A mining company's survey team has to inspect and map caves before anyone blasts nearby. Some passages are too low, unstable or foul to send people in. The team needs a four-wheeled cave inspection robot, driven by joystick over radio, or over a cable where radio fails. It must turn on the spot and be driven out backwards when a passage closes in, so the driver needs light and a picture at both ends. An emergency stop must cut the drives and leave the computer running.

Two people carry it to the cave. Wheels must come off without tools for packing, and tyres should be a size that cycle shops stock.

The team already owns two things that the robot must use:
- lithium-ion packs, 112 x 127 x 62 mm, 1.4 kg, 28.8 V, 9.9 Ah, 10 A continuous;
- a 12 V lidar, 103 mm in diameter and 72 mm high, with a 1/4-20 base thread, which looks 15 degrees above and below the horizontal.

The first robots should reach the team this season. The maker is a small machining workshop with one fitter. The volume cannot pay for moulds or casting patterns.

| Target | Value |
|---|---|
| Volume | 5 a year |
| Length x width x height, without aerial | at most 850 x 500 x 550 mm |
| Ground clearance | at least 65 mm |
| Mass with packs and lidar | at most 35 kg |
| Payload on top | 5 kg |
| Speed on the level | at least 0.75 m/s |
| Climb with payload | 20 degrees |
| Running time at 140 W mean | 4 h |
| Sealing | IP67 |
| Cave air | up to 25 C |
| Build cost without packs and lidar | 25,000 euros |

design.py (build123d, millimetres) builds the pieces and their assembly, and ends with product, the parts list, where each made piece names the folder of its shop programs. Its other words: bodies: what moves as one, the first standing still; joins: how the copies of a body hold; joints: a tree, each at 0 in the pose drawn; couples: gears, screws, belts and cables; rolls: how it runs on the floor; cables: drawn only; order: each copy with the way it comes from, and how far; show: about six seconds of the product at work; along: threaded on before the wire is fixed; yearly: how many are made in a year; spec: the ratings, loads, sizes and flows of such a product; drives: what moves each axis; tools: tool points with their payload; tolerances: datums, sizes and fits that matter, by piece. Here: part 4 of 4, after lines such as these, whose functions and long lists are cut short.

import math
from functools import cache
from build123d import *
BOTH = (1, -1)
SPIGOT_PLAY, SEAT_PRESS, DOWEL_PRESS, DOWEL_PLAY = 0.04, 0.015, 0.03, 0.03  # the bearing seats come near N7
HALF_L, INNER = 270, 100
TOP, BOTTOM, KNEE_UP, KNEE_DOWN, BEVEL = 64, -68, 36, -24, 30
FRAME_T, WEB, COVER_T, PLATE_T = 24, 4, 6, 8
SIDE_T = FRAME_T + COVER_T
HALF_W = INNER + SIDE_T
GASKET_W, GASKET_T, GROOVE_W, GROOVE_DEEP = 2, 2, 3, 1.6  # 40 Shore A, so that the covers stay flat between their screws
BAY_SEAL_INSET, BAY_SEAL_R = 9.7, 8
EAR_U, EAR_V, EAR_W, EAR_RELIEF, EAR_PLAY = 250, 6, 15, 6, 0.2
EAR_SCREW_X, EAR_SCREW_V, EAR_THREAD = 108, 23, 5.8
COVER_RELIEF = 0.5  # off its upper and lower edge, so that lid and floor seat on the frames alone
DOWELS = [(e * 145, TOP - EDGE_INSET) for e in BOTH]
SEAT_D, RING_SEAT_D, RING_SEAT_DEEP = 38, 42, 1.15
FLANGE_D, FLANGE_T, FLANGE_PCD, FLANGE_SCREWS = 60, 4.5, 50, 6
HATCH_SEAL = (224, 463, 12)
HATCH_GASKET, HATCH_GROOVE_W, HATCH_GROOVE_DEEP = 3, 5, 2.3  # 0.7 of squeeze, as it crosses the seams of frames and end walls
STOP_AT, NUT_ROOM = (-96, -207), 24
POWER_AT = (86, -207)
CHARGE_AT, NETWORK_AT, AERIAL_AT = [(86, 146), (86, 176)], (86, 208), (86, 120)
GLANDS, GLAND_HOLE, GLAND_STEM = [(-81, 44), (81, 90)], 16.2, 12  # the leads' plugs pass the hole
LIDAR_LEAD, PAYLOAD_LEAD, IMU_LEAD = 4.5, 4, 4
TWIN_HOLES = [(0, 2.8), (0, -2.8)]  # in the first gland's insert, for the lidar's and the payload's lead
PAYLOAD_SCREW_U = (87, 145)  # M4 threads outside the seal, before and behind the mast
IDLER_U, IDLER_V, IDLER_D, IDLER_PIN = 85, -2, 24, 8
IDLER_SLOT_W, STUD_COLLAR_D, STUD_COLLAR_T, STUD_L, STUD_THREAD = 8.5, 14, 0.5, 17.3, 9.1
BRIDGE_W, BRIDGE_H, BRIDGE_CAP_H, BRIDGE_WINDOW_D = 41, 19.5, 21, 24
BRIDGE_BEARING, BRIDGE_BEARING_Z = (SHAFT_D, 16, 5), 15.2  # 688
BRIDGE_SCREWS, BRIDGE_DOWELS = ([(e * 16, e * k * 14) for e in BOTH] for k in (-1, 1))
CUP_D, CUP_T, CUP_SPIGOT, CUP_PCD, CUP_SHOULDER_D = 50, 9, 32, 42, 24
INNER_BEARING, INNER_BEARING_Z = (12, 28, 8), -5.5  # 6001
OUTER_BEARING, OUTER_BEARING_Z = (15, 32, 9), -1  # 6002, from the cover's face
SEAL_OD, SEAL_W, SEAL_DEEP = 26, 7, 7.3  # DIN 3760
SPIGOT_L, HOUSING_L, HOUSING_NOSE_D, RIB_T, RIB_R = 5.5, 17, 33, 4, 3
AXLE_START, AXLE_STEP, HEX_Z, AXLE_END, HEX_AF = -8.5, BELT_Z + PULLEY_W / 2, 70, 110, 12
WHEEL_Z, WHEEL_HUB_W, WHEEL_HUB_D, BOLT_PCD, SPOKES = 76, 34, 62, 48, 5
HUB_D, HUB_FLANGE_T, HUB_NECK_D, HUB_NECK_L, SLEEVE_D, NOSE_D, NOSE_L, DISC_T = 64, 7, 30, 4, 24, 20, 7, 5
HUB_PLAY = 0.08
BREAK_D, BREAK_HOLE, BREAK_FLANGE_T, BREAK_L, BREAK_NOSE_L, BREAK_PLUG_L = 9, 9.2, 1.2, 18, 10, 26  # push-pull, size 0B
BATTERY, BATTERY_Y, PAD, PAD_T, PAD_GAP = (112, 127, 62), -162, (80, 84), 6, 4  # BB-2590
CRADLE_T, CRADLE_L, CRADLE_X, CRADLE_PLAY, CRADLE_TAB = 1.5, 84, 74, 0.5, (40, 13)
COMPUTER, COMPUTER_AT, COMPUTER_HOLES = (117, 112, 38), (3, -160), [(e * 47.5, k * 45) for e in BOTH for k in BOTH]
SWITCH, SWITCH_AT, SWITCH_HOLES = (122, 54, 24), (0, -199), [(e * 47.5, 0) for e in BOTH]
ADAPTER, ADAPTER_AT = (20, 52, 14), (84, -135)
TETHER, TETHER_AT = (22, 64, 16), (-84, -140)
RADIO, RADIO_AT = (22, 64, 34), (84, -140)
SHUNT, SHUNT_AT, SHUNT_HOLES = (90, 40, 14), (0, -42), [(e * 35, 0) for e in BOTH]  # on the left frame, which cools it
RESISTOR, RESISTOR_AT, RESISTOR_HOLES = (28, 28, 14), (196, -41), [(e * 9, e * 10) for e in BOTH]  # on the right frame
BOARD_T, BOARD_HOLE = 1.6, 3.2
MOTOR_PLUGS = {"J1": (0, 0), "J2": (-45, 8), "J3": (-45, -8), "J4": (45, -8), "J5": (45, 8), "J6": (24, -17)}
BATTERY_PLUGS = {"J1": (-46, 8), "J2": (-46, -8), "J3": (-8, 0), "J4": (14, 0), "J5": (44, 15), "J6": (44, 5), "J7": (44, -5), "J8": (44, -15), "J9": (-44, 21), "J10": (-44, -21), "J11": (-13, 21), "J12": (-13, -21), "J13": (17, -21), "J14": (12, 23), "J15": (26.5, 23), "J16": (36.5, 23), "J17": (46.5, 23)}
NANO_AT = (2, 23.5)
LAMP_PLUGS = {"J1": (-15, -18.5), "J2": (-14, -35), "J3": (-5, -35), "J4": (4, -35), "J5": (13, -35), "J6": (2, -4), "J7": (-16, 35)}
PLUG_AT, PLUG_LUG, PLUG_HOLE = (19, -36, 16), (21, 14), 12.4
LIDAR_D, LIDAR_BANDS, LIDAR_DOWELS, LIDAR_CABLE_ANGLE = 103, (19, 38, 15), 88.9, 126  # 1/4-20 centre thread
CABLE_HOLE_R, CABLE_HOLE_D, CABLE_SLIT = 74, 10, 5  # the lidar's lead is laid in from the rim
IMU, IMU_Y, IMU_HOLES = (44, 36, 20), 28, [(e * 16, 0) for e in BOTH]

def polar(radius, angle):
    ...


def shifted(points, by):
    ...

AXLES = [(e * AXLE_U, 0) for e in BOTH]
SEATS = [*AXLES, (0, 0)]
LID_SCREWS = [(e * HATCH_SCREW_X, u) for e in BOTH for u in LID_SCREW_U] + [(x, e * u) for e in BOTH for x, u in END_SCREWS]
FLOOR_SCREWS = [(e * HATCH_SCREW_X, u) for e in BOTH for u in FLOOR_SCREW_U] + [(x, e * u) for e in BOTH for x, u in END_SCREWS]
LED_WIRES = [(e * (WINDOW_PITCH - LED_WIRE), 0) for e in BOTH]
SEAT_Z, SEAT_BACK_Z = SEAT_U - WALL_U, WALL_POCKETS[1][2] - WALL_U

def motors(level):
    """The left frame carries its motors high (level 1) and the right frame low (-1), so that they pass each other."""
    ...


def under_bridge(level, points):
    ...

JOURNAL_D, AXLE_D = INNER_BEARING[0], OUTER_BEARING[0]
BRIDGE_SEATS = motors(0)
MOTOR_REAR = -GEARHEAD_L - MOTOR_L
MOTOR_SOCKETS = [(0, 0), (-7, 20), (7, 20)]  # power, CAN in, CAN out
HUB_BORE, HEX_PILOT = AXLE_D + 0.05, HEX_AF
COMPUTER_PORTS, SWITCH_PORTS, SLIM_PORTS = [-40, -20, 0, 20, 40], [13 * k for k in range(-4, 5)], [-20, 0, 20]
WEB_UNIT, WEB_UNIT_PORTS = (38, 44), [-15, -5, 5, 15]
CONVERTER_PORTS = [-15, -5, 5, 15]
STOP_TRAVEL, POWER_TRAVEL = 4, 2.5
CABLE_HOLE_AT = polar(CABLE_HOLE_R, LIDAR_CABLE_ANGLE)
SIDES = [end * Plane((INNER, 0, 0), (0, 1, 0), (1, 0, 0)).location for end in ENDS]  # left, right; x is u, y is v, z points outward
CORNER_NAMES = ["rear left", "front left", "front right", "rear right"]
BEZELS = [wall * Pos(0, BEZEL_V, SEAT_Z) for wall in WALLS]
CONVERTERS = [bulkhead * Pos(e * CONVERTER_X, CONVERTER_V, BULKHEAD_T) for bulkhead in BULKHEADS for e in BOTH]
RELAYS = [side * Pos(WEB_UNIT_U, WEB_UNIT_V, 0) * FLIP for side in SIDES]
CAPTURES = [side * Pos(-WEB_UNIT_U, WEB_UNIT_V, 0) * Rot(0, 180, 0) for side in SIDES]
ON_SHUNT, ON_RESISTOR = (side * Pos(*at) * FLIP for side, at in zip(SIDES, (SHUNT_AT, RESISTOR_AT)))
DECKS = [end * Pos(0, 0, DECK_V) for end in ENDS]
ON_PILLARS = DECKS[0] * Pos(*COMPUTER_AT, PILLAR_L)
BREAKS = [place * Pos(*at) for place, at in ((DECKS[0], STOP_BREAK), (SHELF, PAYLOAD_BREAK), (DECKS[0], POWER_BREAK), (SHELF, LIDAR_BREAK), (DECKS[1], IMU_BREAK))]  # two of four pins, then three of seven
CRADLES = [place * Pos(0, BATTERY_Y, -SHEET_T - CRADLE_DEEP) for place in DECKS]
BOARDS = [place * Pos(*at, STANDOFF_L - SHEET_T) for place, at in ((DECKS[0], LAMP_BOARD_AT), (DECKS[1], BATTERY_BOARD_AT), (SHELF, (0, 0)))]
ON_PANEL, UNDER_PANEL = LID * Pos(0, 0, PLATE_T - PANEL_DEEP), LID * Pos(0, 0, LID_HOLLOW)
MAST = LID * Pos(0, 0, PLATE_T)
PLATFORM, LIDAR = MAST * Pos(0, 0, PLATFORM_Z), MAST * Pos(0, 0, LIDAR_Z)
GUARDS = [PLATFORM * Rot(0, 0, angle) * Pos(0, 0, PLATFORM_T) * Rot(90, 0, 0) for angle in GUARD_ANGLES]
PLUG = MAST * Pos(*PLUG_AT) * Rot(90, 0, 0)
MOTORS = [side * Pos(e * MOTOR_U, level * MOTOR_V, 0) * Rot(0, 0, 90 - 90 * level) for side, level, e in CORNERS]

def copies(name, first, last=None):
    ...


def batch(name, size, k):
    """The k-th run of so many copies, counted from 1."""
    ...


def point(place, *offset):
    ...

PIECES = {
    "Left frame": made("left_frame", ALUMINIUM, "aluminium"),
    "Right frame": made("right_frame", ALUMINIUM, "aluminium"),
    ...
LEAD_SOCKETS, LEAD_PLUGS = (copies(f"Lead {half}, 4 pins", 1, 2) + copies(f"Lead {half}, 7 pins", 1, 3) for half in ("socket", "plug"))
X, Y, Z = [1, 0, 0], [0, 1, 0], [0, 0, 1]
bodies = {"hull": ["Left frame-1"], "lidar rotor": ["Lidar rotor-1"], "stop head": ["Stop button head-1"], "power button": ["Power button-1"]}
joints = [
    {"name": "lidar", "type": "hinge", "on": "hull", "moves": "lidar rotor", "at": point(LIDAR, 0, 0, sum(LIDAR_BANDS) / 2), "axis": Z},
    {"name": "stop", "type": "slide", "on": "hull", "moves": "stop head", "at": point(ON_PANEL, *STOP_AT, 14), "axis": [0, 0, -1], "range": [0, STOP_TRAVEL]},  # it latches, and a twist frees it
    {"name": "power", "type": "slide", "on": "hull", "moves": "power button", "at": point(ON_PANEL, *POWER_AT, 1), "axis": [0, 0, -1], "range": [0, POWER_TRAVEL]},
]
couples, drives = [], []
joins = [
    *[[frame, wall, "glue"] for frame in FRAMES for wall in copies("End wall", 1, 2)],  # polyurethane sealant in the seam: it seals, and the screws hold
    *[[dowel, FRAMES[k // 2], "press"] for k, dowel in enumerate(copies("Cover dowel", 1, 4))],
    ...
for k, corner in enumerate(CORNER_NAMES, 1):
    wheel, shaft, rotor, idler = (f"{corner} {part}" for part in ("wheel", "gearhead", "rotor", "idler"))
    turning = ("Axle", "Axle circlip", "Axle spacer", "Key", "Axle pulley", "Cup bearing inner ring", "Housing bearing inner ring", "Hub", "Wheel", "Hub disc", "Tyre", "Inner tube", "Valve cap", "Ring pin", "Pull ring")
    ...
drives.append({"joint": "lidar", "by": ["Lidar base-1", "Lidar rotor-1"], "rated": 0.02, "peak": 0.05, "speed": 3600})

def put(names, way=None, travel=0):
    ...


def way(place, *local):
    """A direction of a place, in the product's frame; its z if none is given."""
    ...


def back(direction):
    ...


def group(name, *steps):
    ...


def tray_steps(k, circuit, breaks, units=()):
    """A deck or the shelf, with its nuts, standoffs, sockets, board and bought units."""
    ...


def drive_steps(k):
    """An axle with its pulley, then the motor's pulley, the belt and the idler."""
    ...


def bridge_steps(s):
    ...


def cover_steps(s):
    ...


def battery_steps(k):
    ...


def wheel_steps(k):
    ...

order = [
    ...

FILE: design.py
    tray_steps(1, "Lamp board-1", (1, 3), ["@computer", "CAN adapter-1"]), tray_steps(2, "Battery board-1", (5,), ["Network switch-1", "Tether modem-1", "Radio-1"]), tray_steps(3, "Motor board-1", (2, 4)),
    *[put(f"@tray {k}", Z, 90) for k in (1, 2, 3)],
    *[put(batch("Tray screw, thread lock", 6, s), way(SIDES[s - 1]), 35) for s in (1, 2)],
    *[step for k in range(1, 5) for step in drive_steps(k)],
    *bridge_steps(1), *bridge_steps(2), *cover_steps(1), *cover_steps(2), *battery_steps(1), *battery_steps(2),
    group("floor", put("Floor-1"), put("Hatch gasket-2", Z, 10)),
    put("@floor", back(Z), 20),
    put(copies("Hatch screw, nylon patch", len(LID_SCREWS) + 1, len(LID_SCREWS) + len(FLOOR_SCREWS)), back(Z), 25),
    *[group(f"post {k}", put(f"Mast post-{k}"), put(batch("Insert", 2, k), back(Z), 12), put(batch("Insert", 2, 2 + k), Z, 12)) for k in (1, 2)],
    group("stand", put("Mast foot-1"), put("Payload plug-1", back(Y), 45), put("Plug boot-1", Y, 15), put("@post 1", Z, 30), put("@post 2", Z, 30), put(copies("Post screw, nylon patch", 1, 4), back(Z), 20)),
    group(
        "head",
        put("Platform-1"),
        put(copies("Lidar dowel", 1, 2), Z, 15),
        put("Inertial unit-1", back(Z), 15),
        put(copies("Sensor screw, nylon patch", 1, 2), Z, 20),
        put(["Lidar base-1", "Lidar window-1", "Lidar top-1", "Lidar rotor-1"], Z, 30),
        put("Lidar screw, nylon patch-1", back(Z), 45),
        put(copies("Guard upright", 1, 3), Z, 30),
        *[step for k, side in ((1, 1), (2, -1), (3, 1)) for step in (put(f"Guard screw-{k}", way(GUARDS[k - 1], 0, 0, side), 20), put(f"Guard nut-{k}", way(GUARDS[k - 1], 0, 0, -side), 10))],
    ),
    group(
        "lid",
        put("Lid-1"),
        put("Hatch gasket-1", back(Z), 10),
        put(["Stop button body-1", "Stop button head-1", "Stop button contacts-1"], Z, 45),
        put(["Power switch-1", "Power button-1"], Z, 40),
        put([*copies("Charge socket", 1, 2), "Network socket-1", "Aerial socket-1", "Vent-1"], Z, 25),
        put(["Stop button nut-1", *copies("Panel nut M16", 1, 3), "Panel nut M20-1", "Panel nut M12-1", "Aerial nut-1"], back(Z), 40),
        put([*copies("Charge cap", 1, 2), "Network cap-1", "Aerial cap-1"], Z, 12),
        put("@stand", Z, 20),
        put(copies("Foot screw, nylon patch", 1, 6), Z, 20),
        put("@head", Z, 30),
        put(copies("Platform screw, nylon patch", 1, 4), Z, 20),
        put("Guard cap-1", Z, 25),
        put(["Cable gland-1", "One-hole cable gland-1"], Z, 25),  # the mast's leads are through by now
        put(copies("Gland nut", 1, 2), back(Z), 40),
    ),
    put(LEAD_PLUGS, Z, 15),  # on the lid's leads, while the lid is propped 100 above the hull
    put("@lid", Z, 45),
    put(copies("Hatch screw, nylon patch", 1, len(LID_SCREWS)), Z, 25),
    *[step for k in range(1, 5) for step in wheel_steps(k)],
]


def port(place, at, out):
    """Where a lead ends, and the way it leaves from there."""
    return Vector(point(place, *at)), Vector(way(place, *out))


def lead(d, colour, start, end, runs, *corners):
    """A lead runs straight out of both its ports, then from corner to corner in bends of 3.4 diameters; over the lid it hangs in wider ones."""
    points = [start[0], start[0] + start[1] * runs[0], *map(Vector, corners), end[0] + end[1] * runs[1], end[0]]
    through = [(start[0], start[1])]
    for before, corner, after in zip(points, points[1:], points[2:]):
        coming, going = (corner - before).normalized(), (after - corner).normalized()
        turn = math.radians(coming.get_angle(going))
        if turn > 0.04:
            loose = 0.45 * min((corner - before).length, (after - corner).length) if corner.Z > MAST.position.Z else 0
            radius, steps = max(BEND * d, loose / math.tan(turn / 2)), math.ceil(turn / 0.45)
            first, inward = corner - coming * radius * math.tan(turn / 2), (going - coming * math.cos(turn)).normalized()
            for sin, cos in ((math.sin(turn * k / steps), math.cos(turn * k / steps)) for k in range(steps + 1)):
                through.append((first + (coming * sin + inward * (1 - cos)) * radius, coming * cos + inward * sin))
    through.append((end[0], -end[1]))
    return {"d": d, "finish": f"{colour} rubber", "through": [["hull", [round(c, 3) for c in at], [round(c, 4) for c in ahead]] for at, ahead in through]}


BEND = 3.4
LAMP_J, BATTERY_J, MOTOR_J = ({name: port(place, (*at, BOARD_T), Z) for name, at in plugs.items()} for place, plugs in zip(BOARDS, (LAMP_PLUGS, BATTERY_PLUGS, MOTOR_PLUGS)))
NANO_USB = port(BOARDS[0], (NANO_AT[0], NANO_AT[1] + 23, BOARD_T + 2.2), Y)
PACK = [[port(place, (x, BATTERY[1] / 2 + 10, CRADLE_T + BATTERY[2] / 2 + 13), Z) for x in (5, -5)] for place in CRADLES]
DRIVE_UNIT = [[port(place, (*at, MOTOR_REAR + 3), back(Z)) for at in MOTOR_SOCKETS] for place in MOTORS]
MAIN_RELAY, DRIVE_RELAY, FRONT_CAPTURE, REAR_CAPTURE = ([port(place, (3 - WEB_UNIT[0] / 2, y, 14), back(X)) for y in WEB_UNIT_PORTS] for place in RELAYS + CAPTURES)
COMPUTER_12V, LAMP_12V, RAIL_24V, RAIL_5V = ([port(place, (x, 15.5, 8), Y) for x in CONVERTER_PORTS] for place in CONVERTERS)
COMPUTER_IO = [port(ON_PILLARS, (x, COMPUTER[1] / 2 - 3, 14), Y) for x in COMPUTER_PORTS]
ADAPTER_USB, ADAPTER_CAN = (port(DECKS[0] * Pos(*ADAPTER_AT), (0, k * (ADAPTER[1] / 2 - 3), 9), (0, k, 0)) for k in BOTH)
SWITCH_IO = [port(DECKS[1] * Pos(*SWITCH_AT), (x, SWITCH[1] / 2 - 3, 12), Y) for x in SWITCH_PORTS]
TETHER_IO, RADIO_IO = ([port(DECKS[1] * Pos(*at), (0, y, size[2] - 3), Z) for y in SLIM_PORTS] for at, size in ((TETHER_AT, TETHER), (RADIO_AT, RADIO)))
LAMP_BACK = [port(place, (*at, 0), back(Z)) for place in BEZELS for at in LED_WIRES]
CAMERA_SOCKET = [port(place, (0, -15, SEAT_BACK_Z - SEAT_Z - 8), back(Y)) for place in BEZELS]
STOP_CONTACT, POWER_CONTACT, NETWORK_BACK, AERIAL_BACK, *CHARGE_BACK = (port(ON_PANEL, (*at, -deep), back(Z)) for at, deep in ((STOP_AT, 28), (POWER_AT, 26), (NETWORK_AT, 17), (AERIAL_AT, 10), *[(at, 15) for at in CHARGE_AT]))
STOP_PLUG, PAYLOAD_PLUG, POWER_PLUG, LIDAR_PLUG, IMU_PLUG = (port(place, (0, 0, BREAK_FLANGE_T + BREAK_PLUG_L), Z) for place in BREAKS)
STOP_TAIL, PAYLOAD_TAIL, POWER_TAIL, LIDAR_TAIL, IMU_TAIL = (port(place, (0, 0, -BREAK_L), back(Z)) for place in BREAKS)
LIDAR_OUTLET = port(LIDAR, (*polar(LIDAR_D / 2 + 5, LIDAR_CABLE_ANGLE), 13), (*polar(1, LIDAR_CABLE_ANGLE), 0))
PAYLOAD_BOOT = port(PLUG, (0, 0, -PLUG_LUG[1] - 44), back(Z))
SHUNT_SOCKET, RESISTOR_LEADS = port(ON_SHUNT, (0, 3 - SHUNT[1] / 2, SHUNT[2] / 2 + 1), back(Y)), port(ON_RESISTOR, (-RESISTOR[0] / 2, 0, RESISTOR[2] / 2), back(X))
LIDAR_RUN = CABLE_HOLE_R - LIDAR_D / 2 - 5
LIDAR_WAY, PAYLOAD_WAY = shifted(TWIN_HOLES, GLANDS[0])
IMU_SOCKET = port(PLATFORM, (-10, IMU_Y + IMU[1] / 2 + 4, -12), Y)

# Rails, and what hangs on them
# Each of the lid's nine leads hangs in a loop over the others and ends at a socket that faces up in its own bay, so that the lid lifts by 100 to be unplugged
#   Stop button, power switch, lidar, payload and inertial unit end in push-pull plugs; the hull's harness goes on from under their sockets, and is laid before the lid is near
#   28.8 V, 2 x 10 A, 2 x 18 A for 5 s: each pack -> battery board (its own 15 A fuse and ideal diode) -> main relay -> battery board (a fuse for each converter)
#     With flat packs the whole robot draws 17 A at rated torque and 24 A at peak, which the drives hold for 5 s at most
#   28.8 V control, 0.3 A: battery board (1 A fuse) -> power switch -> its lamp, the main relay's coil, and the stop button's NC contact -> the drive relay's coil
#     The lamp board reads that coil's voltage; after a stop the drives wake disabled, until the driver enables them
#   28.8 V drive rail, 18 A peak: main relay -> drive relay's NO contact -> motor board (7.5 A fuses) -> the four drives, and the shunt regulator, which burns their braking power above 35 V
#     Stopped or switched off, the relay's NC contact lays the stop resistor across this rail: the motors brake through it, from full speed with 6 N m at each gearhead, and on 20 degrees the robot creeps at 0.11 m/s. There is no holding brake
#   12 V, 12.5 A: first converter -> computer
#   12 V, 12.5 A: second converter -> lamp board (a MOSFET for each end's lamps; a 4 A fuse and a MOSFET, off until called for -> payload plug), and the switch's injector -> lidar
#   24 V, 4 A: third converter -> radio and tether modem, and nothing else
#   5 V, 10 A: fourth converter -> network switch, and both capture units -> cameras
#   Charging, 2 A: each lid socket -> battery board (3 A fuse and diode) -> its pack
#   Each motor's driver and encoder are in its case; CAN runs from the adapter through front left, rear left, rear right and front right (terminated)
#   USB: computer -> CAN adapter, lamp board and inertial unit. SMBus: packs -> battery board -> lamp board
#   Ethernet: switch -> computer, capture units, lidar, radio (-> aerial socket) and tether modem (-> network socket)
cables = [
    lead(5, "red", PACK[0][0], BATTERY_J["J1"], (20, 39), (-12, 56, 157)),
    lead(5, "red", PACK[1][1], BATTERY_J["J2"], (10, 39), (4, 71, 163)),
    lead(5, "red", BATTERY_J["J3"], MAIN_RELAY[0], (24, 42), (27, 80, 193)),
    lead(5, "red", MAIN_RELAY[3], DRIVE_RELAY[0], (13, 10), (47, 69, 146), (-46, -62, 146)),
    lead(5, "red", DRIVE_RELAY[1], MOTOR_J["J1"], (7, 35), (-67, -21, 176)),
    lead(4, "red", MAIN_RELAY[1], BATTERY_J["J4"], (13, 24), (25, 78, 156), (-1, 97, 185)),
    lead(4, "red", MOTOR_J["J2"], DRIVE_UNIT[0][0], (29, 24), (-70, 19, 192)),
    lead(4, "red", MOTOR_J["J3"], DRIVE_UNIT[1][0], (35, 16), (-74, -20, 187)),
    lead(4, "red", MOTOR_J["J4"], DRIVE_UNIT[2][0], (25, 17), (71, -10, 197), (78, -12, 164)),
    lead(4, "red", MOTOR_J["J5"], DRIVE_UNIT[3][0], (32, 19), (72, -7, 191)),
    lead(3, "red", MOTOR_J["J6"], SHUNT_SOCKET, (32, 12), (80, 4, 205), (80, 4, 156)),
    lead(3, "red", DRIVE_RELAY[2], RESISTOR_LEADS, (15, 11), (-66, -108, 100), (-66, -171, 100)),
    lead(3.5, "red", BATTERY_J["J5"], COMPUTER_12V[0], (30, 18), (1, 68, 161)),
    lead(3.5, "red", BATTERY_J["J6"], LAMP_12V[3], (30, 25), (-65, 57, 160)),
    lead(3.5, "red", BATTERY_J["J7"], RAIL_24V[0], (23, 61)),
    lead(3.5, "red", BATTERY_J["J8"], RAIL_5V[3], (22, 11), (18, 67, 179)),
    lead(3, "orange", CHARGE_BACK[0], BATTERY_J["J9"], (16, 20), (27, 177, 216), (39, 100, 202)),
    lead(3, "orange", CHARGE_BACK[1], BATTERY_J["J10"], (17, 40), (42, 212, 215), (44, 138, 215)),
    lead(2.5, "yellow", STOP_CONTACT, STOP_PLUG, (21, 19), (-88, -156, 218), (-66, -209, 212)),
    lead(2.5, "yellow", STOP_TAIL, BATTERY_J["J16"], (11, 33), (-73, -18, 146), (-61, 79, 160)),
    lead(3, "yellow", POWER_CONTACT, POWER_PLUG, (26, 30), (88, -167, 208), (66, -180, 216)),
    lead(3, "yellow", POWER_TAIL, BATTERY_J["J14"], (13, 24), (52, -2, 151), (20, 59, 161), (8, 70, 176)),
    lead(2.5, "yellow", BATTERY_J["J15"], MAIN_RELAY[2], (21, 11), (21, 79, 155)),
    lead(2.5, "yellow", BATTERY_J["J17"], DRIVE_RELAY[3], (24, 7), (-67, 56, 172), (-79, -66, 139)),
    lead(3, "black", COMPUTER_12V[2], COMPUTER_IO[3], (9, 13)),
    lead(3, "black", LAMP_12V[0], LAMP_J["J1"], (42, 19)),
    lead(3, "black", LAMP_12V[2], SWITCH_IO[5], (32, 7), (-25, 141, 158)),
    lead(3, "black", RAIL_24V[3], RADIO_IO[2], (55, 21)),
    lead(3, "black", RAIL_24V[1], TETHER_IO[2], (11, 19), (1, 55, 155)),
    lead(3, "black", RAIL_5V[2], SWITCH_IO[2], (5, 6), (32, 70, 183)),
    lead(2.5, "black", RAIL_5V[0], FRONT_CAPTURE[0], (14, 7), (75, -66, 139)),
    lead(2.5, "black", RAIL_5V[1], REAR_CAPTURE[0], (32, 34)),
    lead(2.5, "white", LAMP_BACK[0], LAMP_J["J3"], (7, 13), (-23, -209, 170)),
    lead(2.5, "white", LAMP_BACK[1], LAMP_J["J2"], (7, 15)),
    lead(2.5, "white", LAMP_BACK[2], LAMP_J["J4"], (50, 15), (-72, 34, 177)),
    lead(2.5, "white", LAMP_BACK[3], LAMP_J["J5"], (6, 13), (-73, 100, 177), (-67, 12, 158)),
    lead(3, "purple", ADAPTER_CAN, DRIVE_UNIT[1][2], (22, 22), (36, -143, 166), (-68, -58, 181)),
    lead(3, "purple", DRIVE_UNIT[1][1], DRIVE_UNIT[0][2], (7, 7), (-87, -24, 176), (-88, 22, 178)),
    lead(3, "purple", DRIVE_UNIT[0][1], DRIVE_UNIT[3][1], (14, 40), (-63, 24, 154), (62, 21, 122)),
    lead(3, "purple", DRIVE_UNIT[3][2], DRIVE_UNIT[2][1], (14, 14)),
    lead(2.5, "green", PACK[0][1], BATTERY_J["J11"], (12, 22), (-15, 57, 160)),
    lead(2.5, "green", PACK[1][0], BATTERY_J["J12"], (6, 31), (-7, 78, 161)),
    lead(3, "green", BATTERY_J["J13"], LAMP_J["J6"], (22, 15), (-46, 133, 178), (-96, 20, 175)),
    lead(3, "grey", COMPUTER_IO[4], ADAPTER_USB, (13, 11)),
    lead(3, "grey", COMPUTER_IO[0], NANO_USB, (6, 28)),
    lead(2.5, "grey", CAMERA_SOCKET[0], FRONT_CAPTURE[3], (11, 17), (58, -226, 150), (73, -114, 136)),
    lead(2.5, "grey", CAMERA_SOCKET[1], REAR_CAPTURE[3], (11, 17), (-58, 226, 150), (-73, 114, 136)),
    lead(3.5, "blue", COMPUTER_IO[1], SWITCH_IO[4], (5, 22), (-17, -57, 160), (-19, 56, 159), (-8, 81, 178)),
    lead(3.5, "blue", FRONT_CAPTURE[1], SWITCH_IO[1], (8, 6), (71, -70, 138), (62, 109, 166)),
    lead(3.5, "blue", REAR_CAPTURE[1], SWITCH_IO[7], (13, 16), (-84, 73, 165)),
    lead(3.5, "blue", TETHER_IO[1], SWITCH_IO[0], (21, 10), (67, 151, 181)),
    lead(3.5, "blue", RADIO_IO[0], SWITCH_IO[8], (20, 15), (-60, 158, 198)),
    lead(3.5, "blue", NETWORK_BACK, TETHER_IO[0], (24, 40), (45, 229, 213), (50, 205, 216)),
    lead(2.5, "black", AERIAL_BACK, RADIO_IO[1], (11, 29), (27, 165, 201), (-3, 187, 203)),
    lead(LIDAR_LEAD, "grey", LIDAR_OUTLET, LIDAR_PLUG, (LIDAR_RUN, 13), (*CABLE_HOLE_AT, 332), (*LIDAR_WAY, 294), (*LIDAR_WAY, 191), (-103, -31, 202), (-57, -16, 217)),
    lead(3.5, "grey", LIDAR_TAIL, SWITCH_IO[6], (21, 5), (-34, 89, 176)),
    lead(PAYLOAD_LEAD, "black", PAYLOAD_BOOT, PAYLOAD_PLUG, (20, 22), (-2, 57, 246), (16, 57, 304), (-22, 57, 308), (-56, 56, 290), (-74, 40, 268), (*PAYLOAD_WAY, 250), (*PAYLOAD_WAY, 195), (-89, -4, 202), (-100, -26, 180), (-89, -45, 208)),
    lead(3, "black", PAYLOAD_TAIL, LAMP_J["J7"], (19, 16), (-88, -86, 176)),
    lead(IMU_LEAD, "black", IMU_SOCKET, IMU_PLUG, (16, 18), (8, 70, 315), (36, 72, 278), (*GLANDS[1], 262), (*GLANDS[1], 193), (35, 85, 206), (8, 132, 221)),
    lead(3, "black", IMU_TAIL, COMPUTER_IO[2], (21, 5), (46, 48, 158), (24, -60, 161)),
]


def bores(points, z, position, **size):
    return [{"at": [u, v, z], "position": position, **size} for u, v in points]


def rims(x, z, ledges):
    """The faces under lid and floor, and the ledges that set their height, so that no step over 0.2 lies under a gasket."""
    return [{"at": at, "place": 0.05} for at in ([x, TOP, z], [x, BOTTOM, z], *ledges)]


def fit(d, z, size, **more):
    """A diameter of a turned piece."""
    return {"at": [d / 2, 0, z], "size": size, **more}


def depths(*points):
    """The faces that set a seal's squeeze."""
    return [{"at": list(at), "place": 0.05} for at in points]


def general(*features, **more):
    return {"general": "ISO 2768-mK", **more, "features": list(features)}


SPIGOT_FIT = fit(SEAT_D - SPIGOT_PLAY, -SPIGOT_L / 2, "h7")
HATCH_TOLERANCES = general(*depths((HATCH_SEAL[0] / 2, 0, HATCH_GROOVE_DEEP)), datums=[[HALF_W - 2, 0, 0]])
COVER_SEATS = bores(AXLES, COVER_T / 2, 0.05, size="H7") + bores([(0, 0)], COVER_T / 2, 0.2, size="H7") + bores(DOWELS[:1], COVER_T / 2, 0.05)
COVER_EDGES = [{"at": [0, v, COVER_T / 2], "place": 0.2} for v in (TOP - COVER_RELIEF, BOTTOM + COVER_RELIEF)]
RING_SEATS = depths(*[((SEAT_D + RING_SEAT_D) / 4 + u, v, COVER_T - RING_SEAT_DEEP) for u, v in SEATS], (FLANGE_PCD / 2, 0, COVER_T))


def frame_tolerances(level):
    seats = bores(AXLES + motors(level), WEB / 2, 0.05, size="H7") + bores(under_bridge(level, BRIDGE_DOWELS), WEB / 2, 0.04) + bores(DOWELS, FRAME_T - 3, 0.05)
    ledges = [[e * (HALF_L - 6), EAR_V, EAR_W / 2] for e in BOTH]
    groove = depths((0, TOP - BAY_SEAL_INSET, FRAME_T - GROOVE_DEEP))
    return general(*seats, *rims(30, FRAME_T / 2, ledges), *groove, datums=[[0, BOTTOM + 2, FRAME_T], *[[u, v, FRAME_T - 3] for u, v in DOWELS]])


product = {
    "name": "Four-wheeled cave inspection robot",
    "yearly": 5,
    "pieces": PIECES,
    "bodies": bodies,
    "joins": joins,
    "joints": joints,
    "couples": couples,
    "drives": drives,
    "tools": [{"on": "Lid-1", "at": point(MAST, 0, -sum(PAYLOAD_SCREW_U) / 2, 0), "payload_kg": 5}],  # between the four front threads; skid turns may take the peak torque
    "rolls": {"along": back(Y), "wheels": [[f"{corner} wheel", f"Tyre-{k}"] for k, corner in enumerate(CORNER_NAMES, 1)]},  # it also turns on the spot, by skidding
    "tolerances": {
        "Left frame": frame_tolerances(1),
        "Right frame": frame_tolerances(-1),
        "End wall": general(*rims(0, 4, [[e * EAR_SCREW_X, EAR_V, SEAT_Z] for e in BOTH])),
        "Side cover": general(*COVER_SEATS, *COVER_EDGES, *RING_SEATS, datums=[[100, 0, 0], [*DOWELS[0], COVER_T / 2]]),
        "Lid": HATCH_TOLERANCES,
        "Floor": HATCH_TOLERANCES,
        "Pulley bridge": general(*bores(BRIDGE_SEATS, BRIDGE_BEARING_Z + 2, 0.05, size="JS7"), *bores(BRIDGE_DOWELS, 3, 0.02), datums=[[0, BRIDGE_W / 2 - 2, 0], *[[u, v, 3] for u, v in BRIDGE_DOWELS]]),
        "Axle": general(fit(JOURNAL_D, INNER_BEARING_Z + 4, "js5", ra=0.8), fit(AXLE_D, SIDE_T + 4, "h6", ra=0.4), {"at": [(HEX_AF - HUB_PLAY) / 2, 0, HEX_Z + 10], "place": 0.02}),
        "Bearing cup": general(fit(INNER_BEARING[1] - SEAT_PRESS, INNER_BEARING_Z + 4, "JS7"), fit(CUP_SPIGOT - SPIGOT_PLAY, WEB / 2, "h7")),
        "Axle housing": general(fit(OUTER_BEARING[1] - SEAT_PRESS, OUTER_BEARING_Z + 4, "JS7"), fit(SEAL_OD, HOUSING_L - SEAL_W / 2, "H8", ra=1.6), SPIGOT_FIT),
        "Blank": general(SPIGOT_FIT),
        "Hub": general(fit(HUB_BORE, 0, "H8"), fit(SLEEVE_D, WHEEL_HUB_W / 2, "h9"), fit(NOSE_D, WHEEL_HUB_W + DISC_T / 2, "h9")),
        "Idler stud": general(fit(IDLER_PIN, STUD_L / 2, "h7")),
    },
    "cables": cables,
    "order": order,
    "show": [
        {"move": {"power": POWER_TRAVEL}, "seconds": 0.4},
        {"light": True, "move": {"lidar": 360}, "seconds": 0.8},
        {"light": True, "move": {"roll": 960, "lidar": 1800}, "seconds": 2.4},
        {"light": True, "move": {"roll": 0, "lidar": 3240}, "seconds": 2.4},
        {"move": {"stop": STOP_TRAVEL}, "seconds": 0.4},
    ],
    "spec": {"size": [420, 740, 468], "grams": 25000, "volts": 28.8, "watts": 140, "run_hours": 4, "ip": 67, "use": "outdoor, wet"},  # mass, mean power and running time are estimates
}
